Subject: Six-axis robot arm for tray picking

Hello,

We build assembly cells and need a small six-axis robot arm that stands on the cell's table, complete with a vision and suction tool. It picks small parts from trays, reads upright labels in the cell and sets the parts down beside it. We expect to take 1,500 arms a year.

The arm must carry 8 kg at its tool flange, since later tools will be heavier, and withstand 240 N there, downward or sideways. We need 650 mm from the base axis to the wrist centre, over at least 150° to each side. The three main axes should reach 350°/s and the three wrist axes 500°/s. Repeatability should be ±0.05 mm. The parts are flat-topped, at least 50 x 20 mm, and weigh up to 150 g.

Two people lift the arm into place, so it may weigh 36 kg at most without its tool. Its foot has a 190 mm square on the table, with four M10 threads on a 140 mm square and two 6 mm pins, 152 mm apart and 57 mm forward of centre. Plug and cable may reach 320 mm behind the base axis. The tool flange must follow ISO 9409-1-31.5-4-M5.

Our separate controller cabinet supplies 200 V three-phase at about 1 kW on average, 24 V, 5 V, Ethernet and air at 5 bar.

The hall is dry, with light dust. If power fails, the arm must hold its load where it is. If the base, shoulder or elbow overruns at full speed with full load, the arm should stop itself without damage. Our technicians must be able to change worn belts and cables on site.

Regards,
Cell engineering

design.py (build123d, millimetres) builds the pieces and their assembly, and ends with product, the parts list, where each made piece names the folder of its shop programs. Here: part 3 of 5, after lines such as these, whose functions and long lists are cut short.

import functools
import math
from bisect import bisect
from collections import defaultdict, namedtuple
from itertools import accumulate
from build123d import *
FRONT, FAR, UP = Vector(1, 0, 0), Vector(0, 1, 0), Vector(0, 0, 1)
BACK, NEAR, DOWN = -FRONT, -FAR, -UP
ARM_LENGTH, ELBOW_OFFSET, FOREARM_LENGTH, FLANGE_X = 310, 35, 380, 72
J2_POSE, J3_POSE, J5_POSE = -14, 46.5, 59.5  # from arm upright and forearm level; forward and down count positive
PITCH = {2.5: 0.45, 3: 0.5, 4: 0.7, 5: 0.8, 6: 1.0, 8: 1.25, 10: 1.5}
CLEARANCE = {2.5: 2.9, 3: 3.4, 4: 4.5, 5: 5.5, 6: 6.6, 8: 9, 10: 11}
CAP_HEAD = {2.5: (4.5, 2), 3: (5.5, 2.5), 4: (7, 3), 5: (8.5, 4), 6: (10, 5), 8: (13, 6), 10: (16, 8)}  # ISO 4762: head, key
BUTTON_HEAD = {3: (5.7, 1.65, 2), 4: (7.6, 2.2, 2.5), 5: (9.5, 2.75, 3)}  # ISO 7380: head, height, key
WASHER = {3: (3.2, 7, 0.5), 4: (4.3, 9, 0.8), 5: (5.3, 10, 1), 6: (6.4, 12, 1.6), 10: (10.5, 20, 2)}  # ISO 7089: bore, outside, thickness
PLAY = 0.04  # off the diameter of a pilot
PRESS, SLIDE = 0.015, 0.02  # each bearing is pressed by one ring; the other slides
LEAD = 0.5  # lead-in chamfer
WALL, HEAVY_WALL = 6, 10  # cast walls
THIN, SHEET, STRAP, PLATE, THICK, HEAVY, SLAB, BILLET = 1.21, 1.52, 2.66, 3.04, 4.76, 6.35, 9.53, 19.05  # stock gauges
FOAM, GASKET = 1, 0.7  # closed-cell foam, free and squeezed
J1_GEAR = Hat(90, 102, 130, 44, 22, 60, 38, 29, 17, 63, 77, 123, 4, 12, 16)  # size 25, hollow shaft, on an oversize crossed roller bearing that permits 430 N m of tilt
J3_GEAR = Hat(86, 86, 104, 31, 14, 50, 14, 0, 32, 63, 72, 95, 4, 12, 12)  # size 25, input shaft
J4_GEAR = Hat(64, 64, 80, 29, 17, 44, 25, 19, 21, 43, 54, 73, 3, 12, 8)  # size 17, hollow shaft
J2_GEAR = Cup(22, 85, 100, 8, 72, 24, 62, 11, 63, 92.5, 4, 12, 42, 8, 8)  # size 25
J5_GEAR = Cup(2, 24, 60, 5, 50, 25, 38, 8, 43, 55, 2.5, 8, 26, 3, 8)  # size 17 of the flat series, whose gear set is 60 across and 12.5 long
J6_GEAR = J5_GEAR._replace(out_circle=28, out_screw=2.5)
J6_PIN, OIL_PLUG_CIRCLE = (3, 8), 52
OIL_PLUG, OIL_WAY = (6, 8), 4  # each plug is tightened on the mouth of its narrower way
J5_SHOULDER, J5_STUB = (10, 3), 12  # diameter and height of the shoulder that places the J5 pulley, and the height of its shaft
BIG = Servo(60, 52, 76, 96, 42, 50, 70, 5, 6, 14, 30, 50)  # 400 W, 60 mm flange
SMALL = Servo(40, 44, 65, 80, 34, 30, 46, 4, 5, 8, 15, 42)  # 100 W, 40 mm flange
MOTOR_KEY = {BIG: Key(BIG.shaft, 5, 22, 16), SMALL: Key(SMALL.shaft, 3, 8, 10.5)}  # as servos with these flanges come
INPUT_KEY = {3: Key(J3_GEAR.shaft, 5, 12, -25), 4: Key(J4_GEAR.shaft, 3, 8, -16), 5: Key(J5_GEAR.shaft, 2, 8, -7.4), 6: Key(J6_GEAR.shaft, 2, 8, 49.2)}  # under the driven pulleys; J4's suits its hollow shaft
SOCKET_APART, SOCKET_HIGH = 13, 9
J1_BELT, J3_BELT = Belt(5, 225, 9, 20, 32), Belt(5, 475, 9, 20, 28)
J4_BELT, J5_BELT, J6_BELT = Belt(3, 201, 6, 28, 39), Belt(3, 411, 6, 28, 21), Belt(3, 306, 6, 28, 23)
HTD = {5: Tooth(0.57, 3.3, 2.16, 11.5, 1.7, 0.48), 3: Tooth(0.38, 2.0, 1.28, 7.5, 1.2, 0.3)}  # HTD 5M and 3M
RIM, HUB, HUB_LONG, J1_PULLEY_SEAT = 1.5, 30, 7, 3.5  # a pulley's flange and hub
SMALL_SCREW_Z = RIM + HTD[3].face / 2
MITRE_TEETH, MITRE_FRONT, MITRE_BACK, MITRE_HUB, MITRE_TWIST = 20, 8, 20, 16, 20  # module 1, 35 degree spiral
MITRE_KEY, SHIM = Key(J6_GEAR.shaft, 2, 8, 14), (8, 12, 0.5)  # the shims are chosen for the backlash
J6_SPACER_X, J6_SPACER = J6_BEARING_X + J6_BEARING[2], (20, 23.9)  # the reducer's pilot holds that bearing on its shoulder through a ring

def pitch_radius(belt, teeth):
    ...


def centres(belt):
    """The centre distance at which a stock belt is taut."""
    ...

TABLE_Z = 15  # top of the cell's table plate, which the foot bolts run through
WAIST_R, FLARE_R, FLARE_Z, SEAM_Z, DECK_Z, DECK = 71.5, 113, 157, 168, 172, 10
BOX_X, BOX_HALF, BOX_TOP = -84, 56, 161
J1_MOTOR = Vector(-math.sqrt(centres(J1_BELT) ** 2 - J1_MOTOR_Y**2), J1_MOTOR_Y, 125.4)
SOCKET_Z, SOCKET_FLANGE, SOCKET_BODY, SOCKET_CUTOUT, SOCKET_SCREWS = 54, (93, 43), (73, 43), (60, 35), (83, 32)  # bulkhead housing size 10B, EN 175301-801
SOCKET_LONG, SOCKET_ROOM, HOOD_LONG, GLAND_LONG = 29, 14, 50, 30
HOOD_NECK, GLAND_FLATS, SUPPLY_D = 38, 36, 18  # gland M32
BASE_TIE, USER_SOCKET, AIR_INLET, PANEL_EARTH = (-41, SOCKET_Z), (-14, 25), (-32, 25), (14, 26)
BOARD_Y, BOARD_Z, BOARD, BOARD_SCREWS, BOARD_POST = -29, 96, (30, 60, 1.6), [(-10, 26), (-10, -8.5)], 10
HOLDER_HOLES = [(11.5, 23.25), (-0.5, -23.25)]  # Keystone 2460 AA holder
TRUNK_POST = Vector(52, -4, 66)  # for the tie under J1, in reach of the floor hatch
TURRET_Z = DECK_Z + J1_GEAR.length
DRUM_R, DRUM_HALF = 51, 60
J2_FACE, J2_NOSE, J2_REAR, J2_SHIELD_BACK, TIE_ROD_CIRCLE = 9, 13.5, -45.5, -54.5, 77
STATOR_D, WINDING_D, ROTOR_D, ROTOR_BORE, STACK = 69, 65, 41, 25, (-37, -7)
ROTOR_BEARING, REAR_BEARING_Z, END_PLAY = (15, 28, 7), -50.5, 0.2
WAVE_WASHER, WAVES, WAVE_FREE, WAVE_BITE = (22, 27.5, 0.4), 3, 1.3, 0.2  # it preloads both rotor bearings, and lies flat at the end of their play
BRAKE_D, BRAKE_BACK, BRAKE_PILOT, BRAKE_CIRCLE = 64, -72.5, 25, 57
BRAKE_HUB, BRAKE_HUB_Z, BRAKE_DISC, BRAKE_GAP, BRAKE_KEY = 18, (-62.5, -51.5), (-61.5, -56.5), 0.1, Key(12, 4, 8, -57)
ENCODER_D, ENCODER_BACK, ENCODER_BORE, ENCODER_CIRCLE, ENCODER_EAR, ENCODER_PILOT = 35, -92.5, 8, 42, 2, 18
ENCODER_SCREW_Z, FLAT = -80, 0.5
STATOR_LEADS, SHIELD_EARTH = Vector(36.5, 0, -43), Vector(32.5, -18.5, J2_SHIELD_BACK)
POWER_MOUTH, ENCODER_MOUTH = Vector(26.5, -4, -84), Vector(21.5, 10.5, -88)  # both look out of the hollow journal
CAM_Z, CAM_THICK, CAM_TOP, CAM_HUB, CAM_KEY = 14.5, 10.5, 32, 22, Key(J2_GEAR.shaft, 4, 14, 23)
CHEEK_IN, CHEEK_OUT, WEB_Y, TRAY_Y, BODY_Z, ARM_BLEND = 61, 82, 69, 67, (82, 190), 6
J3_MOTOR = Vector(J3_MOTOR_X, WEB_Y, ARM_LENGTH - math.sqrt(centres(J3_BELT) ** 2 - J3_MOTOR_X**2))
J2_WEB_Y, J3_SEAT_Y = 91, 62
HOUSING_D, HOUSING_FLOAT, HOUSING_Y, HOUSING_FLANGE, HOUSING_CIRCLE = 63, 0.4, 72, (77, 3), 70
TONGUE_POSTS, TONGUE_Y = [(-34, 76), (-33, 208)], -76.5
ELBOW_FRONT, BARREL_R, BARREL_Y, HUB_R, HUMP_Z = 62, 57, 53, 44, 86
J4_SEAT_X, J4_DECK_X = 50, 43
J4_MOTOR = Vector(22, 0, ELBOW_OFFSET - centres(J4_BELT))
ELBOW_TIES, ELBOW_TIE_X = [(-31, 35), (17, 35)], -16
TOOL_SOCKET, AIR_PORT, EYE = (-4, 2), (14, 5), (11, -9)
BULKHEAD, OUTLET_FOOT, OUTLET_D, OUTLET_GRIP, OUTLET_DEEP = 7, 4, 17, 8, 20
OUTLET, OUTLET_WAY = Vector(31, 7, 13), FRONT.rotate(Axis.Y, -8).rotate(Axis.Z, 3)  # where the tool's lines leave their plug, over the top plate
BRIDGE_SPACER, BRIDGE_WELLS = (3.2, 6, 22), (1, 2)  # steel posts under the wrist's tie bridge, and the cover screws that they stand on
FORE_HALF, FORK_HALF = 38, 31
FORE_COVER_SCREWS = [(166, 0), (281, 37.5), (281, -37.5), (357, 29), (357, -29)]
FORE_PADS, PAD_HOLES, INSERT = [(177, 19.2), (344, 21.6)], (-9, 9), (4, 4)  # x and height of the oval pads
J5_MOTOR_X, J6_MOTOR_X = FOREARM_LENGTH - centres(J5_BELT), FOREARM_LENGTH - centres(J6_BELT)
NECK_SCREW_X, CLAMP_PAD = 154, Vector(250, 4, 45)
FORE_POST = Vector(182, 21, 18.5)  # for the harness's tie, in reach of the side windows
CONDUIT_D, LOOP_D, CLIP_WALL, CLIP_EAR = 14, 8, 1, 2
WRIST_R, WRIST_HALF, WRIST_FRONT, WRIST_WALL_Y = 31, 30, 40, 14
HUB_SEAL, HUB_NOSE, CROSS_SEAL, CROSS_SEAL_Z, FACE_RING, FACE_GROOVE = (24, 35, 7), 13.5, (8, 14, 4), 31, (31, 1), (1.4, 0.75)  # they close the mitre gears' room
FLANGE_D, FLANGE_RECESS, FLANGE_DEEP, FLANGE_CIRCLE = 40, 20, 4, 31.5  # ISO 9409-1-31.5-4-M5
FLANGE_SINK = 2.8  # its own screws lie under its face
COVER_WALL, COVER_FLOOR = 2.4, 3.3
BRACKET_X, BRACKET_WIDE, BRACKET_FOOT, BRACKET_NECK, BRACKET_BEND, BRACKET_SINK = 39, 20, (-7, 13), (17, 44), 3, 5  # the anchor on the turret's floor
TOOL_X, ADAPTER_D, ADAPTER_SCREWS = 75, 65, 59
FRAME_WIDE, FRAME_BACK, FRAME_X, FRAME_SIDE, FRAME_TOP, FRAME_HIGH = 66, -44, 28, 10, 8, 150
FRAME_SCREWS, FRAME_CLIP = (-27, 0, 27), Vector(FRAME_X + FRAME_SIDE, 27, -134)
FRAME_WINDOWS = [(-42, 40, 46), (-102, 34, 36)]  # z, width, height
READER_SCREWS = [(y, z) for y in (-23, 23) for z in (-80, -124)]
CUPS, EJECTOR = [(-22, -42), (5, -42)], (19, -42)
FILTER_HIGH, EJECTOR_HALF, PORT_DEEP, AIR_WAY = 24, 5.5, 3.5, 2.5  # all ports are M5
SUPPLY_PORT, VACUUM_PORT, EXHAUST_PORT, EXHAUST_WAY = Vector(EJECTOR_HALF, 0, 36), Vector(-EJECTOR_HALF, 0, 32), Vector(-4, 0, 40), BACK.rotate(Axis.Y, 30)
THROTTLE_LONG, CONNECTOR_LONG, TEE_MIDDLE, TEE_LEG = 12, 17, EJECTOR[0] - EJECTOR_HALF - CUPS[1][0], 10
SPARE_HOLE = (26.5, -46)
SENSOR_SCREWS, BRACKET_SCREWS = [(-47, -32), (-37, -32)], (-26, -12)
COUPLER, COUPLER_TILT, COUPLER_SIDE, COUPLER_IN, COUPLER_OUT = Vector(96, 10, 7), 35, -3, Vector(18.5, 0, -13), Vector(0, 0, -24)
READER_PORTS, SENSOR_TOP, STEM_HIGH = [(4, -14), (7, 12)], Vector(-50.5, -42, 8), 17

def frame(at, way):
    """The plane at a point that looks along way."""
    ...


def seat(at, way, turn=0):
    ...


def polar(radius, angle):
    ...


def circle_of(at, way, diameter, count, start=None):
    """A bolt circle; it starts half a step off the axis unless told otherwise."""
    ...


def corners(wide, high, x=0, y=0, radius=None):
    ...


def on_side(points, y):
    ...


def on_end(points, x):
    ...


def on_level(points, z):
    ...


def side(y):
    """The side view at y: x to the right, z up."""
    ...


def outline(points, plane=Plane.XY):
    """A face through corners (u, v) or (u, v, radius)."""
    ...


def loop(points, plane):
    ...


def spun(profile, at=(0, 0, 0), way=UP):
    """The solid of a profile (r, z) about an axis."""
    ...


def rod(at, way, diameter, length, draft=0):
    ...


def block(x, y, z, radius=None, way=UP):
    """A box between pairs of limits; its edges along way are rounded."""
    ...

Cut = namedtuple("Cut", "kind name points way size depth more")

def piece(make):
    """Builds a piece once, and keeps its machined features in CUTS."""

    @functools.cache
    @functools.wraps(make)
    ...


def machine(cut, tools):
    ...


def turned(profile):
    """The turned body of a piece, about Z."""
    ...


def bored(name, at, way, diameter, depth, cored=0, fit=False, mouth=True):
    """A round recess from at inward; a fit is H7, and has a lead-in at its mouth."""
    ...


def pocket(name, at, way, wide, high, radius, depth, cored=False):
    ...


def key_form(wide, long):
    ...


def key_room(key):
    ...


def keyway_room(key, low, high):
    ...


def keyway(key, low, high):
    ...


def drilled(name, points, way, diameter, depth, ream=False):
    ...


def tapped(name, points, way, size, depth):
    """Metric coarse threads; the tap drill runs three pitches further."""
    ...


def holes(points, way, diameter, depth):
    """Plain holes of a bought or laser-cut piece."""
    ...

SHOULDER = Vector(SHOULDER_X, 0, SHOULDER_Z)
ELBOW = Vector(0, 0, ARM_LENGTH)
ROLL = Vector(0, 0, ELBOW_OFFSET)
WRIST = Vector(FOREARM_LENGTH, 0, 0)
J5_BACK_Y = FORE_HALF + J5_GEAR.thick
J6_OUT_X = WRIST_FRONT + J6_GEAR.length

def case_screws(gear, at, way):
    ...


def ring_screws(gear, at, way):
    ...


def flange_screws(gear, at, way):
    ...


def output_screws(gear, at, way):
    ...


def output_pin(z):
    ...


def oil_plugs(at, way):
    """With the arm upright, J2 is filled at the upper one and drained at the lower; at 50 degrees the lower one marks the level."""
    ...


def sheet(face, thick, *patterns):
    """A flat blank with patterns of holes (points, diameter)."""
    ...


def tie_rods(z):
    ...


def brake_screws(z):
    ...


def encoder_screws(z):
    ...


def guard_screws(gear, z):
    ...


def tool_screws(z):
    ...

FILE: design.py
@piece
def make_tool_flange():
    """ISO 9409-1-31.5-4-M5; a pilot centres it on the reducer, a pin in a slot clocks it, and eight sunk screws clamp it."""
    thick, r = FLANGE_X - J6_OUT_X, (FLANGE_D - PLAY) / 2
    floor, heads = thick - FLANGE_DEEP, thick - FLANGE_SINK
    with BuildPart() as flange:
        turned([(0, -2), (4 - PLAY / 2, -2, LEAD), (4 - PLAY / 2, 0), (r, 0, 0.3), (r, thick, LEAD), (FLANGE_RECESS / 2, thick, LEAD), (FLANGE_RECESS / 2, floor), (0, floor)])
        bored("screw heads", output_screws(J6_GEAR, (0, 0, thick), UP), UP, CAP_HEAD[J6_GEAR.out_screw][0] + 0.8, FLANGE_SINK)
        drilled("J6 output", output_screws(J6_GEAR, (0, 0, heads), UP), UP, CLEARANCE[J6_GEAR.out_screw], heads + 0.5)
        drilled("clocking pin", [output_pin(thick)], UP, J6_PIN[0], thick + 1, ream=True)
        drilled("dowel", [Vector(0, FLANGE_CIRCLE / 2, thick)], UP, 5, thick + 1, ream=True)
        tapped("tool", tool_screws(thick), UP, 5, thick + 2)
    return flange.part


def tip_radius(belt, teeth):
    return pitch_radius(belt, teeth) - HTD[belt.pitch].under


def pulley(belt, teeth, bore, before=(), after=()):
    """A toothed pulley with one flange, on z = 0; before and after are the corners of its hubs."""
    tooth, r = HTD[belt.pitch], tip_radius(belt, teeth)
    top = RIM + tooth.face
    outside = [*before, (r + 2, 0), (r + 2, RIM), (r, RIM), (r, top), *after]
    inside = bore if isinstance(bore, list) else [(bore / 2, outside[-1][1], 0.3), (bore / 2, outside[0][1], 0.3)]
    turned([inside[-1], *outside, *inside[:-1]])
    root = r - tooth.depth + tooth.groove / 2
    with BuildSketch(Plane.XY.offset(RIM), mode=Mode.PRIVATE) as toothed:
        Circle(r)
        with PolarLocations(root, teeth):
            Circle(tooth.groove / 2, mode=Mode.SUBTRACT)
        fillet(toothed.vertices(), tooth.tip)
    cut = Cut("teeth", "belt grooves", [Vector(0, 0, top)], UP, tooth.groove, tooth.face, {"count": teeth, "root": root, "tip": r, "round": tooth.tip})
    machine(cut, rod((0, 0, RIM), UP, 2 * r + 2, tooth.face) - Solid.extrude(toothed.sketch.face(), UP * tooth.face))


def keyed(key, low, high, radius, z, size):
    """A keyway through a hub, and the set screw over it; the key drives, the screw only keeps the hub from sliding."""
    keyway(key, low, high)
    tapped("set screw", [Vector(radius, 0, z)], FRONT, size, radius - key.shaft / 2 + 1.5)


@piece
def make_motor_pulley_5m():
    with BuildPart() as wheel:
        pulley(J1_BELT, J1_BELT.motor, BIG.shaft, before=[(HUB / 2, -HUB_LONG), (HUB / 2, 0)])
        keyed(MOTOR_KEY[BIG], -HUB_LONG, RIM + HTD[5].face, HUB / 2, -HUB_LONG / 2, 4)
    return wheel.part


def j1_pulley_screws(z):
    return circle_of((0, 0, z), UP, (J1_GEAR.shaft + J1_GEAR.bore) / 2, 6, 0)


@piece
def make_j1_pulley():
    top = RIM + HTD[5].face
    with BuildPart() as wheel:
        pulley(J1_BELT, J1_BELT.driven, [(14.1, top), (14.1, J1_PULLEY_SEAT), (J1_GEAR.shaft / 2, J1_PULLEY_SEAT), (J1_GEAR.shaft / 2, 0, LEAD)])
        drilled("screws", j1_pulley_screws(top), UP, CLEARANCE[3], top - J1_PULLEY_SEAT + 0.5)
    return wheel.part


@piece
def make_j1_pulley_flange():
    """Carries the belt while the motor is out."""
    with BuildPart() as ring:
        sheet(Face(Wire.make_circle(tip_radius(J1_BELT, J1_BELT.driven) + 2)), THIN, ([(0, 0)], 27), (j1_pulley_screws(0), CLEARANCE[3]))
    return ring.part


@piece
def make_j3_pulley():
    with BuildPart() as wheel:
        pulley(J3_BELT, J3_BELT.driven, J3_GEAR.shaft)
        keyed(INPUT_KEY[3], 0, RIM + HTD[5].face, tip_radius(J3_BELT, J3_BELT.driven), RIM + HTD[5].face / 2, 4)
    return wheel.part


def small_pulley(belt, teeth, key, boss=0):
    top = RIM + HTD[3].face
    with BuildPart() as wheel:
        pulley(belt, teeth, key.shaft, after=[(5.2, top), (5.2, top + boss)] if boss else ())
        keyed(key, 0, top + boss, tip_radius(belt, teeth), SMALL_SCREW_Z, 3)
    return wheel.part


@piece
def make_motor_pulley_3m():
    return small_pulley(J4_BELT, J4_BELT.motor, MOTOR_KEY[SMALL])


@piece
def make_j4_pulley():
    return small_pulley(J4_BELT, J4_BELT.driven, INPUT_KEY[4])


@piece
def make_wrist_pulley():
    return small_pulley(J5_BELT, J5_BELT.driven, INPUT_KEY[5])


@piece
def make_j6_pulley():
    return small_pulley(J6_BELT, J6_BELT.driven, INPUT_KEY[6], boss=0.5)


# ======== The tool's frame


def adapter_screws(z):
    return circle_of((0, 0, z), UP, ADAPTER_SCREWS, 4)

@piece
def make_tool_adapter():
    floor, r, room = TOOL_X - FLANGE_X, ADAPTER_D / 2, J6_GEAR.nose / 2 + 0.5
    with BuildPart() as adapter:
        turned([(8, 0), (r, 0, 1), (r, 17), (27.5, 25.5), (room, 25.5), (room, floor + 4), (FLANGE_D / 2, floor + 4, LEAD), (FLANGE_D / 2, floor), (8, floor)])
        bored("screw flutes", circle_of((0, 0, 25.5), UP, ADAPTER_SCREWS + 7.5, 4), UP, 13.4, 21.5)
        drilled("flange screws", tool_screws(floor), UP, CLEARANCE[5], floor + 0.5)
        drilled("frame screws", adapter_screws(4), UP, CLEARANCE[3], 4.5)
        drilled("dowel", [Vector(FLANGE_CIRCLE / 2, 0, floor)], UP, 5, floor + 1, ream=True)
    return adapter.part


@piece
def make_frame_top():
    with BuildPart() as plate:
        add(block((FRAME_BACK, FRAME_X), (-FRAME_WIDE / 2, FRAME_WIDE / 2), (-FRAME_TOP, 0)))
        drilled("flange screws", tool_screws(0), UP, CLEARANCE[5], FRAME_TOP + 0.5)
        tapped("adapter", adapter_screws(0), UP, 3, FRAME_TOP + 1)
        tapped("side plate", on_end([(y, -FRAME_TOP / 2) for y in FRAME_SCREWS], FRAME_X), FRONT, 4, 12)
        tapped("sensor bracket", on_end([(y, -FRAME_TOP / 2) for y in BRACKET_SCREWS], FRAME_BACK), BACK, 3, 8)
    return plate.part


def cup_plate_screws():
    return [(FRAME_X + FRAME_SIDE / 2, y) for y in FRAME_SCREWS]


@piece
def make_frame_side():
    face = FRAME_X + FRAME_SIDE
    with BuildPart() as plate:
        add(block((FRAME_X, face), (-FRAME_WIDE / 2, FRAME_WIDE / 2), (-FRAME_HIGH, 0)))
        for z, wide, high in FRAME_WINDOWS:
            pocket("window", (face, 0, z), FRONT, wide, high, 5, FRAME_SIDE + 0.5)
        drilled("screws", on_end([(y, -FRAME_TOP / 2) for y in FRAME_SCREWS] + READER_SCREWS, face), FRONT, CLEARANCE[4], FRAME_SIDE + 0.5)
        tapped("cup plate", on_level(cup_plate_screws(), -FRAME_HIGH), DOWN, 4, 9)
        drilled("spare hole", on_end([SPARE_HOLE], face), FRONT, CLEARANCE[3], FRAME_SIDE + 0.5)
        tapped("loop clip", [FRAME_CLIP], FRONT, 3, FRAME_SIDE + 1)
    return plate.part


@piece
def make_cup_plate():
    half, face = FRAME_WIDE / 2, FRAME_X + FRAME_SIDE
    with BuildPart() as plate:
        blank = outline([(-54, -half, 3), (-36, -half, 3), (-30, -51, 4), (30, -51, 4), (face, -half, 4), (face, half, 2), (-54, half, 3)])
        sheet(blank, PLATE, (CUPS, CLEARANCE[5]), (cup_plate_screws() + [EJECTOR], CLEARANCE[4]), ([(-8, 0)], 40))
    return plate.part


@piece
def make_sensor_bracket():
    with BuildPart() as bracket:
        blank = outline([(-52, -39, 2), (-6, -39, 2), (-6, 0, 2), (-33, 0, 2), (-33, -10, 2), (-52, -10, 2)])
        sheet(blank, SHEET, (SENSOR_SCREWS + [(y, -FRAME_TOP / 2) for y in BRACKET_SCREWS], CLEARANCE[3]))
    return bracket.part


# ======== Bought parts

BOUGHT = {}
Thread = namedtuple("Thread", "points way size depth male", defaults=[False])


def bought(name, sold_as, part, *threads, **facts):
    """Enters a bought part in the parts list, and cuts its tapped holes."""
    bores = [rod(p, -t.way, t.size, t.depth) for t in threads if not t.male for p in t.points]
    part = part - bores if bores else part
    listed = [{"male": t.male, "d": t.size, "pitch": PITCH[t.size], "from": tuple(p), "to": tuple(p - t.way * t.depth)} for t in threads for p in t.points]
    BOUGHT[name] = {"bought": sold_as, **facts, **({"threads": listed} if listed else {})}
    part.label = name
    return part


def hexagon(flats, at, way, length):
    return Solid.extrude(outline([polar(flats / math.sqrt(3), 60 * k) for k in range(6)], frame(at, way)), way * length)


def shank(size, length):
    return [(0, -length), (size / 2, -length, min(0.12 * size, 0.6)), (size / 2, 0)]


@functools.cache
def cap_screw(size, length, **facts):
    head, key = CAP_HEAD[size]
    body = spun([*shank(size, length), (head / 2, 0), (head / 2, size, size / 10), (0, size)])
    return bought(f"Screw M{size}x{length}", f"ISO4762 M{size}x{length}", body - hexagon(key, (0, 0, size), DOWN, 0.55 * size), finish="zinc steel", **facts)


@functools.cache
def button_screw(size, length):
    head, high, key = BUTTON_HEAD[size]
    body = spun([*shank(size, length), (head / 2, 0), (head / 2, 0.15 * high), (0.45 * head, 0.4 * high), (0.22 * head, high), (0, high)])
    return bought(f"Button screw M{size}x{length}", f"ISO7380 M{size}x{length}", body - hexagon(key, (0, 0, high), DOWN, 0.6 * high), finish="zinc steel")


def buffer_bolt():
    return bought("Bolt M6x25", "ISO4017 M6x25", spun([*shank(6, 25), (0, 0)]) + hexagon(10, (0, 0, 0), UP, 4), finish="zinc steel")


@functools.cache
def set_screw(size, length):
    return bought(f"Set screw M{size}x{length}", f"ISO4026 M{size}x{length}", spun([*shank(size, length), (0, 0)]) - hexagon(size / 2, (0, 0, 0), DOWN, 0.39 * length))


@functools.cache
def washer(size):
    bore, outer, thick = WASHER[size]
    return bought(f"Washer M{size}", f"ISO7089 M{size}", spun(corners((outer - bore) / 2, thick, (outer + bore) / 4, thick / 2)))


def wave_washer():
    """As fitted, with its troughs on z = 0 and its crests a little into the seat that they press on."""
    bore, outer, thick = WAVE_WASHER
    rise, turns = END_PLAY + WAVE_BITE, range(0, 360, 15)
    rims = [loop([(*polar(d / 2, turn), rise / 2 - polar(rise / 2, WAVES * turn)[0]) for turn in turns], Plane.XY) for d in (bore, outer)]
    ring = Solid.extrude(Face.make_surface_from_curves(*rims), UP * thick)
    sold_as = f"wave washer for ball bearings {bore}x{outer}x{thick}, {WAVES} waves, {WAVE_FREE} high when free"
    return bought("Wave washer", sold_as, ring, material="spring steel", finish="blackened steel", flexible=True)


@functools.cache
def dowel(size, length):
    return bought(f"Dowel {size}x{length}", f"ISO2338 {size}x{length}", spun([(0, 0), (size / 2, 0, size / 10), (size / 2, length, size / 10), (0, length)]))


@functools.cache
def steel_ring(name, bore, outer, thick):
    sizes = f"{bore}x{outer}x{thick}"
    return bought(f"{name} {sizes}", f"{name.lower()} {sizes}", spun(corners((outer - bore) / 2, thick, (outer + bore) / 4, thick / 2)), material="steel DC01", finish="zinc steel")


@functools.cache
def parallel_key(wide, long):
    return bought(f"Key {wide}x{wide}x{long}", f"parallel key DIN 6885 A {wide}x{wide}x{long}", key_form(wide, long), material="steel C45", finish="steel")


@functools.cache
def earth_screw(size, length):
    head, key = CAP_HEAD[size]
    body = spun([*shank(size, length), (size, 0), (size, 0.8), (head / 2, 0.8), (head / 2, size, size / 10), (0, size)]) - hexagon(key, (0, 0, size), DOWN, 0.55 * size)
    return bought(f"Earth screw M{size}x{length}", f"socket screw M{size}x{length} with captive toothed lock washer", body, Thread([Vector()], UP, size, length, True), material="bolt steel 23MnB4", finish="zinc steel")


@functools.cache
def bearing(number, sizes, ring):
    bore, outer, wide = sizes
    parting = bore / 2 + 0.16 * (outer - bore)
    low, high = (bore / 2, parting) if ring == "inner" else (parting + 0.05, outer / 2)
    body = spun(corners(high - low, wide, (low + high) / 2, wide / 2))
    if number in (688, 6805, 6902):
        return bought(f"Bearing {number} {ring} ring", f"BEARING {number}", body)
    balls = Pos(0, 0, wide / 2) * Solid.make_torus(parting, 0.2 * wide + 0.05 * (ring == "outer"))
    body = body + balls if ring == "inner" else body - balls
    return bought(f"Bearing {number} {ring} ring", f"sealed ball bearing {number}-2RS {bore}x{outer}x{wide}", body, material="bearing steel 100Cr6", finish="steel", grams=round(body.volume * 0.0055))


def socket_mouth(servo, which):
    """Where the power (-1) or the encoder (1) plug goes in, from behind."""
    return Vector(servo.square / 2 + SOCKET_HIGH / 2, which * SOCKET_APART / 2, -servo.socket)


def plug_room():
    """Takes a Micro-Fit 2x3 or a DF11 2x4."""
    return block((-3.6, 3.6), (-5.2, 5.2), (0, 6.2))


@functools.cache
def servo_motor(servo):
    """Stator, rotor, brake and encoder; the flange lies on z = 0 and the shaft points up."""
    watts, rpm, grams = (400, 6500, (860, 330, 420, 90)) if servo is BIG else (100, 7000, (300, 90, 160, 50))
    sold_as = f"AC servo motor 200 V {watts} W {rpm} rpm with keyed shaft, 24 V holding brake and absolute encoder"
    half, r, magnets, disc = servo.square / 2, (servo.shaft - PLAY / 2) / 2, 0.27 * servo.square, 0.36 * servo.square
    pilot, plate = (servo.pilot - PLAY) / 2, -servo.stator - 4

    def housing(low, high):
        reliefs = [rod(p, DOWN, CAP_HEAD[servo.screw][0] + 3.5, servo.length) for p in circle_of((0, 0, -servo.ear), UP, servo.circle + 1.5, 4)]
        return block((-half, half), (-half, half), (low, high), servo.square / 10) - reliefs

    stator = housing(-servo.stator, 0) + spun([(0, 0), (pilot, 0), (pilot, 2.5, 0.3), (0, 2.5)]) + block((half, half + SOCKET_HIGH), (-13, 13), (-servo.socket, 14 - servo.socket))
    stator -= spun([(0, -servo.stator), (r + 0.05, -servo.stator), (r + 0.05, 6 - servo.stator), (magnets + 0.5, 6 - servo.stator), (magnets + 0.5, -9), (r + 0.05, -9), (r + 0.05, 3), (0, 3)])
    stator -= [rod(p, DOWN, CLEARANCE[servo.screw], servo.ear) for p in circle_of((0, 0, 0), UP, servo.circle, 4)]
    stator -= [Pos(socket_mouth(servo, which)) * plug_room() for which in (-1, 1)]
    rotor = spun([(0, 5 - servo.length), (12, 5 - servo.length), (12, 6 - servo.length), (r, 6 - servo.length), (r, plate - 3), (disc, plate - 3), (disc, plate), (r, plate), (r, 6.1 - servo.stator),
                  (magnets, 6.1 - servo.stator), (magnets, -9.1), (r, -9.1), (r, servo.reach, 0.4), (0, servo.reach)]) - key_room(MOTOR_KEY[servo])
    brake = housing(-servo.brake, -servo.stator) - spun([(0, -servo.brake), (r + 1, -servo.brake), (r + 1, plate - 3.3), (disc + 1, plate - 3.3), (disc + 1, plate + 0.3), (r + 1, plate + 0.3), (r + 1, 0), (0, 0)])
    encoder = spun([(0, -servo.length), (servo.cap / 2, -servo.length, 2), (servo.cap / 2, -servo.brake), (14, -servo.brake), (14, 3 - servo.length), (0, 3 - servo.length)])
    parts = (("stator", stator, "black paint"), ("rotor", rotor, "steel"), ("brake", brake, "dark grey paint"), ("encoder", encoder, "black plastic"))
    return {name: bought(f"Servo {watts} W {name}", sold_as, part, finish=finish, grams=mass) for (name, part, finish), mass in zip(parts, grams)}


def frameless_motor():
    sold_as, (low, high) = "frameless AC servo motor 200 V 600 W 6500 rpm, 1.9 N m", STACK
    with BuildPart() as stator:
        add([rod((0, 0, low), UP, STATOR_D, high - low), rod((0, 0, low - 5), UP, WINDING_D, high - low + 10), block((30, STATOR_LEADS.X + 2.5), (-5, 5), (STATOR_LEADS.Z, low - 0.5))])
        add(rod((0, 0, 0), DOWN, ROTOR_D + 1, 50), mode=Mode.SUBTRACT)
    rotor = spun([(ROTOR_BORE / 2, low), (ROTOR_D / 2, low), (ROTOR_D / 2, high), (ROTOR_BORE / 2, high)])
    return bought("J2 stator", sold_as, stator.part, finish="black paint", grams=520), bought("J2 rotor", sold_as, rotor, finish="steel", grams=185)


def holding_brake():
    sold_as, top, pilot, back = "spring-applied holding brake 24 V 7 W, 2.4 N m, with hub and motor socket", J2_SHIELD_BACK, (BRAKE_PILOT - SLIDE) / 2, ENCODER_PILOT / 2
    low, high = BRAKE_DISC
    with BuildPart() as body:
        add(spun([(back, BRAKE_BACK), (BRAKE_D / 2, BRAKE_BACK, LEAD), (BRAKE_D / 2, top), (pilot, top), (pilot, top + 2, 0.3), (11, top + 2), (11, high + BRAKE_GAP), (25, high + BRAKE_GAP),
                  (25, low - BRAKE_GAP), (11, low - BRAKE_GAP), (11, low - 3), (back, low - 3)]))
        add(Pos(POWER_MOUTH) * block((-4.5, 4.5), (-6.2, 6.2), (0, BRAKE_BACK + 1 - POWER_MOUTH.Z)))
        add(Pos(POWER_MOUTH) * plug_room(), mode=Mode.SUBTRACT)
        holes(brake_screws(top), UP, CLEARANCE[3], top - BRAKE_BACK)
    disc = rod((0, 0, low), UP, 48, high - low) - hexagon(BRAKE_HUB + PLAY, (0, 0, low), UP, high - low)
    low, high = BRAKE_HUB_Z
    hub = hexagon(BRAKE_HUB, (0, 0, low), UP, high - low) - [rod((0, 0, low), UP, BRAKE_KEY.shaft, high - low), keyway_room(BRAKE_KEY, low, high)]
    return (bought("J2 brake", sold_as, body.part, Thread(encoder_screws(BRAKE_BACK), DOWN, 3, 6), finish="blackened steel", grams=280),
            bought("J2 brake disc", sold_as, disc, finish="steel", grams=36), bought("J2 brake hub", sold_as, hub, finish="steel", grams=14))


def encoder_kit():
    """Centred by its pilot in the brake, as that is in the end shield; a hole in its side reaches the set screw of the disc."""
    sold_as, top, hub = "absolute encoder 5 V, 17 bit, multi-turn, 3.6 V backup", BRAKE_BACK, 7
    with BuildPart() as body:
        add([rod((0, 0, top), DOWN, ENCODER_D, top - ENCODER_BACK), block((-4, 4), (-ENCODER_CIRCLE / 2 - 4, ENCODER_CIRCLE / 2 + 4), (top - ENCODER_EAR, top), 3.5)])
        add([rod((0, 0, top), UP, ENCODER_PILOT - SLIDE, 2), Pos(ENCODER_MOUTH) * block((-14, 4.5), (-6.2, 6.2), (0, 8))])
        add([rod((0, 0, top + 2), DOWN, 2 * hub + 1, 18), rod((0, 0, ENCODER_SCREW_Z - 2.7), DOWN, 28, 2.6), rod((0, 0, ENCODER_SCREW_Z), BACK, 4, ENCODER_D), Pos(ENCODER_MOUTH) * plug_room()], mode=Mode.SUBTRACT)
        holes(encoder_screws(top), UP, CLEARANCE[3], ENCODER_EAR)
    disc = spun([(ENCODER_BORE / 2, -5), (13, -5), (13, -3), (hub, -3), (hub, 3), (ENCODER_BORE / 2, 3)], (0, 0, ENCODER_SCREW_Z))
    return (bought("J2 encoder", sold_as, body.part, finish="black plastic", grams=30),
            bought("J2 encoder disc", sold_as, disc, Thread([Vector(hub, 0, ENCODER_SCREW_Z)], FRONT, 3, 3.6), finish="steel", grams=8))


def shaft_seal(name, sizes, grams):
    """Its lip looks up, toward the oil."""
    bore, outer, wide = sizes
    lip = (outer - bore) / 10
    ring = spun([(bore / 2 + lip, 0), (outer / 2, 0), (outer / 2, wide), (outer / 2 - lip, wide), (outer / 2 - lip, 1.2), (bore / 2 + 2 * lip, 1.2), (bore / 2 + 1.5 * lip, wide - 0.5), (bore / 2, wide - 0.5), (bore / 2, wide - 1.5)])
    return bought(name, f"rotary shaft seal {bore}x{outer}x{wide} FKM", ring, material="rubber FKM", finish="black rubber", grams=grams)


def breather(name, size, grams):
    long, head = size + 2, size / 2 + 2
    body = spun([*shank(size, long), (head, 0), (head, size, LEAD), (0, size)]) - [hexagon(size / 2 + 1, (0, 0, size), DOWN, size / 2), rod((0, 0, size), DOWN, size / 3, size + long)]
    return bought(name, f"screw-in vent M{size} with oil-repellent membrane", body, Thread([Vector()], UP, size, long, True), material="stainless steel 304", finish="steel", grams=grams)


def face_groove(z, way):
    """For an O-ring in a face that looks along way."""
    wide, deep = FACE_GROOVE
    return spun(corners(wide, deep, sum(FACE_RING) / 2, -deep / 2), UP * z, way)


def reducer(joint, sold_as, grams, *parts):
    names = ("case", "flexspline", "wave generator")
    return {name: bought(f"{joint} {name}", sold_as, *part, material="alloy steel 42CrMo4", finish="steel", grams=mass) for name, part, mass in zip(names, parts, grams)}


@functools.cache
def hat_reducer(joint, gear, size, grams, key=None):
    """A strain wave unit whose outer ring turns; its case stands on z = 0."""
    body, ring, pilot, spline, r, top = gear.case / 2, gear.ring / 2, (gear.pilot - PLAY) / 2, gear.spline / 2, (gear.shaft - PLAY / 2) / 2, gear.length
    track, race, seal = gear.race / 2, (gear.neck + top - 6) / 2, r + 0.05
    shoulder = [(body, gear.neck + 1), (track, gear.neck + 1)] if track > body else []
    case = spun([(seal, -4), (pilot, -4, LEAD), (pilot, 0), (body, 0, LEAD), *shoulder, (track, race - 1.5), (track + 1.5, race), (track, race + 1.5), (track, top - 6.1), (spline + 0.2, top - 6.1), (spline + 0.2, 3), (seal, 3)])
    output = spun([(track + 0.05, gear.neck), (ring, gear.neck), (ring, top, LEAD), (pilot, top), (pilot, top + 3, LEAD), (seal, top + 3), (seal, top - 6), (spline - 1, top - 6), (spline - 1, 3.5),
                   (spline, 3.5), (spline, top - 6), (track + 0.05, top - 6), (track + 0.05, race + 1.55), (track + 1.6, race), (track + 0.05, race - 1.55)])
    output -= [rod(p, UP, CLEARANCE[gear.screw], top) for p in ring_screws(gear, (0, 0, 0), UP)]
    cam = spun([(gear.bore / 2, -gear.stub), (r, -gear.stub, 0.3), (r, 3.1), (spline - 1.05, 3.1), (spline - 1.05, 13), (r + 2, 13), (r + 2, top - 6.1), (r, top - 6.1), (r, top + 2), (gear.bore / 2, top + 2)])
    guard = [Thread(guard_screws(gear, top + 3), UP, 3, 7)] if gear.bore else []
    shaft = (cam - key_room(key),) if key else (cam, Thread(j1_pulley_screws(-gear.stub), DOWN, 3, 8))
    sold_as = f"strain wave reducer size {size} 50:1, {'hollow' if gear.bore else 'input'} shaft, with crossed roller bearing and seals"
    return reducer(joint, sold_as, grams, (case, Thread(case_screws(gear, (0, 0, 0), UP), DOWN, gear.screw, 10.5)), (output, *guard), shaft)


@functools.cache
def cup_reducer(joint, gear, size, ratio, stub, grams, key):
    """A strain wave unit whose centre turns; its flange stands on z = 0. With no stub, the cam sits on the motor's shaft."""
    body, nose, out, spline, r, top = (gear.body - PLAY) / 2, (gear.nose - PLAY) / 2, (gear.output - PLAY) / 2, gear.spline / 2, (gear.shaft - PLAY / 2) / 2, gear.length
    floor, solid = (2, top - 9) if stub else (5 - gear.back, top - 13)
    mouth = [(spline + 0.2, floor), (r + 0.05, floor), (r + 0.05, -gear.back)] if stub else [(spline + 0.2, -gear.back, LEAD)]
    case = spun([(body, -gear.back, LEAD), (body, 0), (gear.flange / 2, 0), (gear.flange / 2, gear.thick), (nose, gear.thick), (nose, top - 3.5, LEAD), (out + 0.05, top - 3.5),
                 (out + 0.05, top - 5), (out + 2.1, top - 7), (spline + 0.2, top - 8.4), *mouth])
    case -= [rod(p, UP, CLEARANCE[gear.flange_screw], gear.thick) for p in flange_screws(gear, (0, 0, 0), UP)]
    output = spun([(0, solid), (spline - 1, solid), (spline - 1, floor + 0.5), (spline, floor + 0.5), (spline, top - 8.5), (out + 2, top - 7), (out, top - 5.05), (out, top, LEAD), (0, top)])
    back, tip, front = [], [], [Thread(output_screws(gear, (0, 0, top), UP), UP, gear.out_screw, top - solid - 1.5)]
    if stub:
        cam = spun([(0, -stub), (r, -stub, 0.3), (r, floor + 0.1), (spline - 1.05, floor + 0.1), (spline - 1.05, floor + 7), (r, floor + 7), (r, solid - 0.1), (0, solid - 0.1)]) - key_room(key)
        output -= rod((0, 0, top), DOWN, 8, 3)
    else:
        low, high, end, bore = floor + 0.5, floor + 0.5 + CAM_THICK, floor + 0.5 + CAM_TOP - CAM_Z, gear.shaft / 2
        cam = spun([(bore, low), (spline - 1.05, low), (spline - 1.05, high), (CAM_HUB / 2, high), (CAM_HUB / 2, end), (bore, end)])
        cam -= [keyway_room(key, low, end), *[rod(p, UP, 8, CAM_THICK) for p in circle_of((0, 0, low), UP, 40, 4)]]
        back.append(Thread(tie_rods(-gear.back), DOWN, 4, 9))
        output -= [rod(p, DOWN, OIL_WAY, top - solid) for p in oil_plugs((0, 0, top), UP)]
        front += [Thread([Vector(0, 0, top)], UP, 6, top - solid), Thread(oil_plugs((0, 0, top), UP), UP, *OIL_PLUG)]
    if gear is J5_GEAR:
        wide, high = J5_SHOULDER
        case -= rod((0, 0, floor), DOWN, wide + 0.1, floor + high)
        cam += rod((0, 0, floor + 1), DOWN, wide, floor + 1 + high)
        output -= face_groove(top, UP)
    if gear is J6_GEAR:
        case -= face_groove(0, DOWN)
        shoulder = J6_SPACER_X - WRIST_FRONT
        cam += rod((0, 0, shoulder), UP, 11, -gear.back - 0.5 - shoulder)
        tip.append(Thread([Vector(0, 0, -stub)], DOWN, 3, 8))
        output -= Solid.extrude((Pos(output_pin(top)) * SlotOverall(J6_PIN[0] + 1, J6_PIN[0] + PLAY)).face(), DOWN * (J6_PIN[1] / 2 + 0.5))
    sold_as = f"strain wave reducer size {size} {ratio}:1, {'flat cup type, oil filled' if stub else 'cup type, for oil'}, with crossed roller bearing and seals"
    return reducer(joint, sold_as, grams, (case, *back), (output, *front), (cam, *tip))


@functools.cache
def timing_belt(belt):
    span = centres(belt)

    def wrap(grow):
        a, b = tip_radius(belt, belt.driven) + grow, tip_radius(belt, belt.motor) + grow
        u, v = polar(1, math.degrees(math.acos((a - b) / span)))
        with BuildSketch() as sketch:
            with BuildLine():
                first = ThreePointArc((a * u, a * v), (-a, 0), (a * u, -a * v))
                second = ThreePointArc((span + b * u, -b * v), (span + b, 0), (span + b * u, b * v))
                Line(first @ 1, second @ 0)
                Line(second @ 1, first @ 0)
            make_face()
        return sketch.sketch

    band = extrude(wrap(HTD[belt.pitch].back) - wrap(0.02), belt.width / 2, both=True)
    return bought(f"Belt {belt.length} {belt.pitch}M", f"timing belt HTD {belt.length}-{belt.pitch}M-{belt.width}", band, material="rubber CR", finish="black rubber")


@functools.cache
def mitre_gear(hand):
    """The apex of its pitch cone lies at the origin."""
    pitch, bore, twist = MITRE_TEETH / 2, MITRE_KEY.shaft / 2, MITRE_TWIST if hand == "left" else -MITRE_TWIST
    flank = [(-1.5, 0.93), (-0.7, 0.89), (0, 0.72), (0.5, 0.53), (1, 0.29)]  # height over the pitch cone, half thickness
    points = flank + [(h, -w) for h, w in flank[::-1]]
    sections = [Rot(0, 0, twist * (1 - f) / 0.3) * outline([(h * f, w * f) for h, w in points], Plane((pitch * f, 0, pitch * f), x_dir=(1, 0, -1), z_dir=(1, 0, 1))) for f in (0.7, 0.85, 0.995)]
    tooth = loft(sections)
    with BuildPart() as gear:
        add(spun([(bore, MITRE_FRONT), (5.9, MITRE_FRONT), (6.33, 7.55), (9.12, 10.88), (MITRE_HUB / 2, 12), (MITRE_HUB / 2, MITRE_BACK, 0.3), (bore, MITRE_BACK, 0.3)]))
        with PolarLocations(0, MITRE_TEETH):
            add(tooth)
        add(keyway_room(MITRE_KEY, MITRE_FRONT, MITRE_BACK), mode=Mode.SUBTRACT)
    return bought(f"Mitre gear {hand}", f"ground spiral mitre bevel gear module 1, 20 teeth, {hand} hand, bore 8 with keyway", gear.part, material="alloy steel 42CrMo4", finish="blackened steel", grams=16)


@functools.cache
def o_ring(name, sizes):
    return bought(name, "ORING {}x{}".format(*sizes), Solid.make_torus(sum(sizes) / 2, sizes[1] / 2))


@functools.cache
def standoff():
    return bought("Board post", f"STANDOFF M3x{BOARD_POST}", spun(corners(0.6, BOARD_POST, 1.8, BOARD_POST / 2)))


@functools.cache
def insert():
    return bought("Insert", "INSERT M3x4", spun(corners(0.5, INSERT[1], 1.75, -INSERT[1] / 2)))


@functools.cache
def thin_nut():
    return bought("Nut M5", "ISO4035 M5", hexagon(8, (0, 0, 0), UP, 2.5) - rod((0, 0, 0), UP, 5, 2.5))


def base_socket():
    with BuildPart() as housing:
        for sizes, high in ((SOCKET_FLANGE, 4), (SOCKET_BODY, SOCKET_LONG)):
            extrude(outline(corners(*sizes, radius=4)), high, dir=UP)
        extrude(outline(corners(*SOCKET_CUTOUT)), SOCKET_ROOM, dir=UP, mode=Mode.SUBTRACT)
        holes(on_level(corners(*SOCKET_SCREWS), 4), UP, CLEARANCE[4], 4)
    return bought("Base socket", "heavy-duty connector size 10B with latching hood and gland, 42 crimp contacts 250 V 10 A 4 kV and earth", housing.part, finish="dark grey paint", grams=170)


def base_plug():
    wide, high = SOCKET_BODY
    rows = [(0, wide, high, 4), (10, wide - 1, high - 1, 5), (24, HOOD_NECK + 4, HOOD_NECK + 2, 16)]  # z, width, height, corner
    with BuildPart() as hood:
        loft([outline(corners(across, tall, radius=radius), Plane.XY.offset(z)) for z, across, tall, radius in rows], ruled=True)
        add(spun([(0, rows[-1][0]), (HOOD_NECK / 2, rows[-1][0]), (HOOD_NECK / 2, HOOD_LONG, 1), (0, HOOD_LONG)]))
        add([block(sorted((hand * wide / 2, hand * (wide / 2 + 2))), (-high / 2 - 6, 6), (-6, 10), 5, FRONT) for hand in (1, -1)])  # latch
        add([rod((-wide / 2 - 2, y, 4), FRONT, 6, wide + 4) for y in (0, -high / 2 - 2.5)])
    return bought("Base plug", BOUGHT["Base socket"]["bought"], hood.part, finish="grey paint", grams=200)


def base_gland():
    r = GLAND_FLATS / 2
    with BuildPart() as gland:
        add([hexagon(GLAND_FLATS, UP * z, UP, long) for z, long in ((0, 4), (6, GLAND_LONG - 10))])  # body and cap nut
        add(spun([(0, 0), (r + 2, 0), (r + 2, GLAND_LONG - 4, 2), (0, GLAND_LONG - 4)]), mode=Mode.INTERSECT)
        add(spun([(0, 0), (r - 1, 0), (r - 1, GLAND_LONG, 3), (0, GLAND_LONG)]))
    return bought("Base gland", BOUGHT["Base socket"]["bought"], gland.part, finish="grey plastic", grams=40)


def inlet(name, sold_as):
    body = spun([*shank(10, BULKHEAD), (7, 0), (7, 3), (6, 3), (6, 11, LEAD), (0, 11)])
    return bought(name, sold_as, body, Thread([Vector()], UP, 10, BULKHEAD, True), material="brass C360", finish="chrome", grams=12)


def eye_bolt():
    """A guide for the tool's lines, and no lifting point: the robot is lifted in a sling through the lower arm's fork."""
    ring = Pos(0, 0, 16) * Rot(90, 0, 0) * Solid.make_torus(10.5, 1.6)
    return bought("Eye bolt", "cable guide eye screw M5x10", spun([*shank(5, 10), (4.5, 0), (4, 3), (2.4, 6), (0, 6)]) + ring, Thread([Vector()], UP, 5, 10, True), material="stainless steel 304", finish="chrome", grams=8)


@functools.cache
def bulkhead_nut():
    return bought("Bulkhead nut", "panel nut M10, 12 across flats", hexagon(12, (0, 0, 0), UP, 3), Thread([Vector()], DOWN, 10, 3), material="brass C360", finish="chrome", grams=1)


def tool_socket():
    """A low plug, moulded onto the tool's lines, whose mouth grips their conduit; the two necks of its socket are clamped to the top plate by nuts."""
    necks = on_level([TOOL_SOCKET, AIR_PORT], 0)
    r, span = OUTLET_D / 2, necks[1] - necks[0]
    with BuildPart() as plug:
        with BuildSketch(Plane(necks[0] + span / 2, x_dir=span, z_dir=UP)):
            SlotCenterToCenter(span.length, OUTLET_D)
        extrude(amount=OUTLET_FOOT)
        fillet(plug.faces().sort_by(Axis.Z)[-1].edges(), 1.5)
        add(spun([(0, -38), (3, -38), (r - 0.5, -OUTLET_DEEP), (r - 0.5, -9), (r, -9), (r, 0, 0.5), (0, 0)], OUTLET, OUTLET_WAY))
        add([rod(OUTLET, -OUTLET_WAY, CONDUIT_D, OUTLET_GRIP), rod(OUTLET, -OUTLET_WAY, CONDUIT_D - 4, OUTLET_DEEP)], mode=Mode.SUBTRACT)
        split(bisect_by=Plane.XY)
        add([spun([*shank(10, BULKHEAD), (0, 0)], neck) for neck in necks])
    return bought("Tool socket", "hybrid bulkhead socket, 8 poles and one 4 mm air way, with low angled plug", plug.part, Thread(necks, UP, 10, BULKHEAD, True), finish="black plastic", grams=40)


def clip_eye(size):
    return Vector(0, size / 2 + 5, size / 2 + CLIP_WALL + 0.1)


def p_clip(name, size):
    eye = clip_eye(size)
    with BuildPart() as clip:
        add([block((-5, 5), (-5, eye.Y), (0, CLIP_EAR)), rod(eye + BACK * 5, FRONT, size + 2 * CLIP_WALL, 10)])
        add([rod(eye + BACK * 6, FRONT, size, 12), rod((0, 0, 0), UP, CLEARANCE[3], 3)], mode=Mode.SUBTRACT)
    return bought(name, f"steel P-clip {size} mm", clip.part, material="stainless steel 304", finish="chrome", grams=size / 2)


def coupler():
    """It hangs in the reader's cable. Its third port, for a service lead, is capped."""
    with BuildPart() as body:
        add(spun([(0, COUPLER_OUT.Z), (6.5, COUPLER_OUT.Z, 0.5), (6.5, -22), (5.5, -22), (5.5, -20.5), (7, -20.5), (7, 4, 1), (5.5, 4), (5.5, 24, 1), (0, 24)]))
        add(rod((0, 0, 0), FRONT, 10, 12).moved(Pos(0, 0, COUPLER_SIDE)))
    return bought("Coupler", "in-line T coupler M12, 8 poles, with cap and plugs", body.part, finish="white plastic", grams=12)


def coupler_plug():
    with BuildPart() as plug:
        add(spun([(0, 12), (4, 12), (4, 14), (5.5, 14), (5.5, 24, 1.5), (0, 24)], UP * COUPLER_SIDE, FRONT))
        add(spun([(0, 0), (3.2, 0), (4, 4), (4, COUPLER_SIDE - COUPLER_IN.Z), (0, COUPLER_SIDE - COUPLER_IN.Z)], COUPLER_IN))
    return bought("Coupler plug", BOUGHT["Coupler"]["bought"], plug.part, finish="black plastic", grams=5)


def reader():
    with BuildPart() as body:
        add([block((-13, FRAME_X), (-28, 28), (-130, -75), 8, FRONT), block((-32, -13), (-30, 30), (-133, -68), 6, FRONT)])
        chamfer(body.faces().sort_by(Axis.X)[0].edges(), 2)
        add([rod((*at, -80), UP, 19, 26) for at in READER_PORTS])
        add([rod((-2, -31, -100), FAR, 34, 62), rod((-8, 0, -130), DOWN, 34, 17)])
    return bought("Reader", "code reading camera 24 V 6 W with lamp", body.part, Thread(on_end(READER_SCREWS, FRAME_X), FRONT, 4, 8), finish="#f4602f plastic", grams=380)


def reader_part(name, finish, grams, part):
    return bought(f"Reader {name}", BOUGHT["Reader"]["bought"], part, finish=finish, grams=grams)


def reader_screw():
    return reader_part("screw", "blackened steel", 0.3, rod((0, 0, 0), UP, 5, 2.5) - hexagon(2, (0, 0, 2.5), DOWN, 1.5))


def lamp_slab(back, front, by):
    return block((back, front), (by - 33, 33 - by), (by - 146, -56 - by), 4, FRONT)


def reader_plug():
    x, y = READER_PORTS[1]
    return reader_part("plug", "black plastic", 20, spun([(0, -54), (8, -54), (8, -44), (6, -43), (6, -38), (7, -37), (7, -22, 2), (0, -22)], (x, y, 0)) + rod((x, y, -30), FRONT, 11, 18))


def sensor():
    face = FRAME_BACK - SHEET
    body = block((face - 9, face), (-52, -24), (-43, -19), 2, FRONT)
    return bought("Sensor", "photoelectric sensor 24 V with M8 plug", body, Thread(on_end(SENSOR_SCREWS, face), FRONT, 3, 8), finish="#f5a830 plastic", grams=15)


def sensor_plug():
    return bought("Sensor plug", BOUGHT["Sensor"]["bought"], spun([(0, 0), (4.4, 0), (4.4, 17, 1), (3, 17), (3, SENSOR_TOP.Z + 19), (0, SENSOR_TOP.Z + 19)], (SENSOR_TOP.X, SENSOR_TOP.Y, -19)), finish="#b08560 plastic", grams=6)


@functools.cache
def cup_stem():
    neck = STEM_HIGH - 6
    barb = [(1.3, neck), (1.3, neck + 3), (1.65, neck + 3), (1.2, STEM_HIGH), (0.9, STEM_HIGH)]  # for 4x2.5 hose
    stem = spun([(0.9, -20), (2.5, -20), (2.5, neck), *barb]) + (hexagon(8, (0, 0, 0), DOWN, 3) - rod((0, 0, 0), DOWN, 5, 3))
    return bought("Cup stem", "bellows suction cup 14 mm on M5 stem with hose barb", stem, Thread([Vector(0, 0, neck)], UP, 5, neck, True), material="brass C360", finish="chrome", grams=6)


@functools.cache
def suction_cup():
    folds = [(2.5, -16), (7, -16, 1), (7, -25), (5, -26.5), (7, -28.5), (5, -30.5), (7, -32.5), (5, -34), (7, -36), (6, -36), (3.5, -34), (3.5, -20), (2.5, -20)]
    return bought("Suction cup", BOUGHT["Cup stem"]["bought"], spun(folds), material="silicone", finish="#c8cacb plastic", grams=3)


def push_in(r, start, stop):
    """The profile of a push-in port, with its release ring."""
    return [(r, start), (r, stop - 2.2, 0.5), (r - 1.7, stop - 2.2), (r - 1.7, stop - 1.2), (r - 0.3, stop - 1.2), (r - 0.3, stop, 0.3), (0, stop)]


def air_fitting(name, sold_as, flats, bodies, ways, grams, *threads):
    """A fitting with an M5 stud and a hexagon, which bears on z = 0."""
    with BuildPart() as fitting:
        add([spun([*shank(5, PORT_DEEP - 0.5), (0, 0)]), hexagon(flats, (0, 0, 0), UP, 2.5), *bodies])
        add(ways, mode=Mode.SUBTRACT)
    return bought(name, sold_as, fitting.part, Thread([Vector()], UP, 5, PORT_DEEP - 0.5, True), *threads, finish="black plastic", grams=grams)


def air_way(length):
    return rod(DOWN * PORT_DEEP, UP, AIR_WAY, PORT_DEEP + length)


def throttle():
    body = [spun([(0, 2.5), (6.5, 2.5, 1), (6.5, THROTTLE_LONG, 1), (0, THROTTLE_LONG)]), rod(UP * 6.5, NEAR, 5, 8.5)]
    return air_fitting("Throttle", "in-line needle throttle M5", 10, body, [air_way(THROTTLE_LONG)], 6, Thread([UP * THROTTLE_LONG], UP, 5, PORT_DEEP))


def hose_connector():
    return air_fitting("Hose connector", "straight push-in fitting M5 for 4 mm hose", 8, [spun([(0, 2.5), *push_in(5.5, 2.5, CONNECTOR_LONG)])], [air_way(CONNECTOR_LONG)], 4)


def hose_tee():
    middle, long = UP * TEE_MIDDLE, TEE_MIDDLE + TEE_LEG
    legs = [spun([(0, 2.5), *push_in(4.4, 2.5, long)]), spun([(0, 0), *push_in(4.2, 0, TEE_LEG)], middle, FAR)]
    return air_fitting("Hose tee", "swivelling push-in run tee M5 for 4 mm hose", 7, legs, [air_way(long), rod(middle, FAR, AIR_WAY - 0.2, TEE_LEG)], 5)


def silencer():
    return air_fitting("Silencer", "porous plastic silencer M5", 7, [spun([(0, 2.5), (3.5, 2.5), (3.5, 15, 1.2), (0, 15)])], [air_way(13)], 2)

def ejector():
    nozzle, slant = EXHAUST_PORT - EXHAUST_WAY * 5, EXHAUST_WAY.cross(NEAR)
    roof = [EXHAUST_PORT + slant * by for by in (4, -3)]
    head = [(-EJECTOR_HALF, FILTER_HIGH), (EJECTOR_HALF, FILTER_HIGH), (EJECTOR_HALF, roof[0].Z, 3), *[(p.X, p.Z) for p in roof]]
    with BuildPart() as body:
        add(spun([(0, 0), (5.5, 0), (7.5, 4), (7.5, 15), (6.8, 15), (6.8, 16), (8, 16), (8, FILTER_HIGH, 0.5), (0, FILTER_HIGH)]))
        extrude(outline(head, side(0)), 5, both=True)
        add([rod(SUPPLY_PORT, BACK, 0.7, EJECTOR_HALF), rod(nozzle, EXHAUST_WAY, 1.5, 5), rod(VACUUM_PORT, FRONT, 2, EJECTOR_HALF), rod(UP * (nozzle.Z + 0.5), DOWN, AIR_WAY, 24)], mode=Mode.SUBTRACT)
    ports = [Thread([at], way, 5, PORT_DEEP) for at, way in ((SUPPLY_PORT, FRONT), (VACUUM_PORT, BACK), (EXHAUST_PORT, EXHAUST_WAY))]
    return bought("Ejector", "vacuum ejector, 0.7 mm nozzle, with filter and three M5 ports", body.part, Thread([Vector()], DOWN, 4, 9), *ports, finish="black plastic", grams=20)


@piece
def make_backup_board():
    wide, high, thick = BOARD
    with BuildPart() as board:
        sheet(outline(corners(wide, high)), thick, (BOARD_SCREWS, 3.2), (HOLDER_HOLES, 2.6))
    return board.part


# ======== Parts list

CAST, ALLOY, STEEL, MILD = "aluminium A356", "aluminium 6061-T6", "steel DC01", "mild steel S235"
WHITE, BLUE, RUBBER, URETHANE = "#f1f1f3 paint", "#1f5fcf plastic", ("rubber NBR", "white rubber"), ("TPU", "white plastic")
MADE = {
    "Base": (CAST, WHITE), "Turret": (CAST, WHITE), "Lower arm": (CAST, WHITE), "Arm support": (CAST, WHITE),
    "Elbow": (CAST, WHITE), "Forearm": (CAST, WHITE), "Wrist": (CAST, WHITE),
    "Near arm cover": ("PC-ABS", BLUE), "Far arm cover": ("PC-ABS", BLUE), "Forearm cover": ("PC-ABS", BLUE), "Elbow cover": ("PC-ABS", "#f1f1f3 plastic"),
    "Arm gasket": ("foam", "grey rubber"), "Forearm gasket": ("foam", "grey rubber"), "Elbow gasket": ("foam", "grey rubber"),
    "Band": (STEEL, WHITE), "Turret plate": (STEEL, WHITE), "Connector plate": (STEEL, WHITE), "Floor plate": (STEEL, "zinc steel"), "Elbow top plate": (STEEL, "zinc steel"),
    "J1 motor plate": (MILD, "zinc steel"), "J3 motor plate": (MILD, "zinc steel"), "J4 motor plate": (MILD, "zinc steel"), "Wrist motor plate": (MILD, "zinc steel"),
    "Tie angle": (MILD, "zinc steel"), "Tie tongue": (MILD, "zinc steel"),
    "Neck sleeve": (ALLOY, WHITE), "Neck collar": (ALLOY, WHITE), "Wrist hub": ("steel C45", "steel"),
    "J2 motor housing": (ALLOY, "aluminium"), "J2 end shield": (ALLOY, "aluminium"), "J2 motor shaft": ("steel C45", "steel"),
    "J1 guard tube": ("acetal (POM)", "white plastic"), "J4 guard tube": ("acetal (POM)", "white plastic"),
    "Cross shaft": ("steel C45", "steel"), "Tool flange": ("alloy steel 42CrMo4", "blackened steel"),
    "Motor pulley 5M": (ALLOY, "aluminium"), "Motor pulley 3M": (ALLOY, "aluminium"), "J1 pulley": (ALLOY, "aluminium"), "J3 pulley": (ALLOY, "aluminium"),
    "J4 pulley": (ALLOY, "aluminium"), "Wrist pulley": (ALLOY, "aluminium"), "J6 pulley": (ALLOY, "aluminium"), "J1 pulley flange": (STEEL, "zinc steel"),
    "Tool adapter": (ALLOY, "aluminium"), "Frame top": (ALLOY, "aluminium"), "Frame side": (ALLOY, "aluminium"),
    "Cup plate": ("aluminium 5052-H32", "aluminium"), "Sensor bracket": ("stainless steel 304", "stainless steel"),
    "Backup board": ("FR4", "green plastic"),
    "J3 stop block": (MILD, "zinc steel"), "J1 buffer ring": ("alloy steel 42CrMo4", "blackened steel"), "J2 back pad": RUBBER, "J2 front pad": URETHANE, "J3 stop pad": URETHANE,
    "J1 stop dog": ("alloy steel 42CrMo4", "blackened steel"), "J3 bearing housing": ("steel C45", "blackened steel"),
    "Trunk tongue": (MILD, "zinc steel"), "Tie bracket": (MILD, "zinc steel"), "Tie bridge": (MILD, "zinc steel"),
    "J6 bearing spacer": (ALLOY, "aluminium"),
}


def folder(name):
    return name.lower().replace(" ", "_")


def made(name):
    part = globals()["make_" + folder(name)]()
    part.label = name
    return part


# ======== Where the links and the drives stand

BASE = Pos(0, 0, TABLE_Z)
ARM = BASE * Pos(SHOULDER) * Rot(0, J2_POSE, 0)
HEAD = ARM * Pos(ELBOW) * Rot(0, J3_POSE, 0)
FORE = HEAD * Pos(ROLL)
HAND = FORE * Pos(WRIST) * Rot(0, J5_POSE, 0)
TOOL = HAND * Pos(TOOL_X, 0, 0) * Rot(0, -90, 0)

GEAR_AT = {1: BASE * seat((0, 0, DECK_Z), UP, 180), 2: BASE * seat(SHOULDER + FAR * DRUM_HALF, FAR), 3: ARM * seat(ELBOW + FAR * J3_SEAT_Y, NEAR),
           4: FORE * seat((J4_SEAT_X, 0, 0), FRONT, -90), 5: FORE * seat(WRIST + FAR * J5_BACK_Y, NEAR), 6: HAND * seat((WRIST_FRONT, 0, 0), FRONT)}
PLATE_AT = {1: BASE * seat(J1_MOTOR, UP), 2: GEAR_AT[2] * Pos(0, 0, -J2_GEAR.back - J2_FACE), 3: ARM * seat(J3_MOTOR, FAR),
            4: HEAD * seat(J4_MOTOR, FRONT), 5: FORE * seat((J5_MOTOR_X, FORE_HALF, 0), FAR), 6: FORE * seat((J6_MOTOR_X, -FORE_HALF, 0), NEAR)}
MOTOR_AT = {axis: PLATE_AT[axis] * Rot(0, 0, turn) for axis, turn in {1: -90, 2: 180, 3: -90, 4: 90, 5: 180, 6: 180}.items()}  # turned to bring the sockets round
SERVO = {1: BIG, 3: BIG, 4: SMALL, 5: SMALL, 6: SMALL}
BELTS = {1: J1_BELT, 3: J3_BELT, 4: J4_BELT, 5: J5_BELT, 6: J6_BELT}
PULLEY_AT = {axis: MOTOR_AT[axis] * Pos(0, 0, z) for axis, z in {1: 18.6, 3: 12, 4: 6, 5: 6.5, 6: 6}.items()}
HUB_AT = FORE * seat(WRIST, NEAR)
ROTOR_AT = MOTOR_AT[2] * Rot(0, 0, 180)
J6_MITRE_AT = HAND * seat((0, 0, 0), FRONT, 180 / MITRE_TEETH - J5_POSE)
PANEL_AT = BASE * seat((BOX_X - PLATE, 0, 0), FRONT)
SOCKET_AT = BASE * seat((BOX_X - PLATE, 0, SOCKET_Z), BACK)
BOARD_AT = PANEL_AT * Pos(BOARD_Y, BOARD_Z, BOARD_POST)
TOP_AT = HEAD * Pos(0, 0, HUMP_Z + SHEET)
TOOL_SOCKET_AT, AIR_PORT_AT = TOP_AT * Pos(*TOOL_SOCKET), TOP_AT * Pos(*AIR_PORT)
GUARD_AT = {1: GEAR_AT[1] * Pos(0, 0, J1_GEAR.length + 3), 4: GEAR_AT[4] * Pos(0, 0, J4_GEAR.length + 3)}
FORE_SIDES = [FORE * Rot(turn, 0, 0) * seat((0, -FORE_HALF, 0), NEAR) for turn in (0, 180)]
CUP_PLATE_AT = TOOL * Pos(0, 0, -FRAME_HIGH - PLATE)
EJECTOR_AT = CUP_PLATE_AT * Pos(*EJECTOR, PLATE)
THROTTLE_AT, TEE_AT = EJECTOR_AT * seat(SUPPLY_PORT, FRONT, -90), EJECTOR_AT * seat(VACUUM_PORT, BACK)
CONNECTOR_AT = THROTTLE_AT * Pos(0, 0, THROTTLE_LONG)
CLAMP_AT = FORE * Pos(CLAMP_PAD) * Rot(0, 0, 190)
LOOP_CLIP_AT = TOOL * Plane(FRAME_CLIP, x_dir=NEAR, z_dir=FRONT).location * Rot(0, 0, 15)
COUPLER_AT = TOOL * Pos(COUPLER) * Rot(0, COUPLER_TILT, 0)
STOP_BLOCK_AT = ARM * seat(ELBOW + NEAR * (CHEEK_IN - SLAB), NEAR)
DOG_AT = BASE * seat((0, 0, DECK_Z + J1_GEAR.neck), DOWN)
HOUSING_AT = ARM * seat(ELBOW + NEAR * HOUSING_Y, NEAR)
BRIDGE_AT = FORE_SIDES[1] * Pos(FORE_COVER_SCREWS[BRIDGE_WELLS[0]][0], 0, GASKET + COVER_FLOOR + BRIDGE_SPACER[2])
TIE_AT = {"foot": BASE * seat((BOX_X, *BASE_TIE), FRONT),
          "trunk": BASE * seat(TRUNK_POST, DOWN, -90),
          "turret": BASE * Pos(BRACKET_X, 0, TURRET_Z + HEAVY_WALL),
          "arm low": ARM * seat(on_side(TONGUE_POSTS, TONGUE_Y)[0], NEAR, 90),
          "arm high": ARM * seat(on_side(TONGUE_POSTS, TONGUE_Y)[1], NEAR, -90),
          "elbow in": HEAD * seat((ELBOW_TIE_X, *ELBOW_TIES[0]), BACK, 90),
          "elbow out": HEAD * seat((ELBOW_TIE_X, *ELBOW_TIES[1]), BACK, 180),
          "forearm": FORE * seat(FORE_POST, NEAR, 180),
          "wrist": BRIDGE_AT}
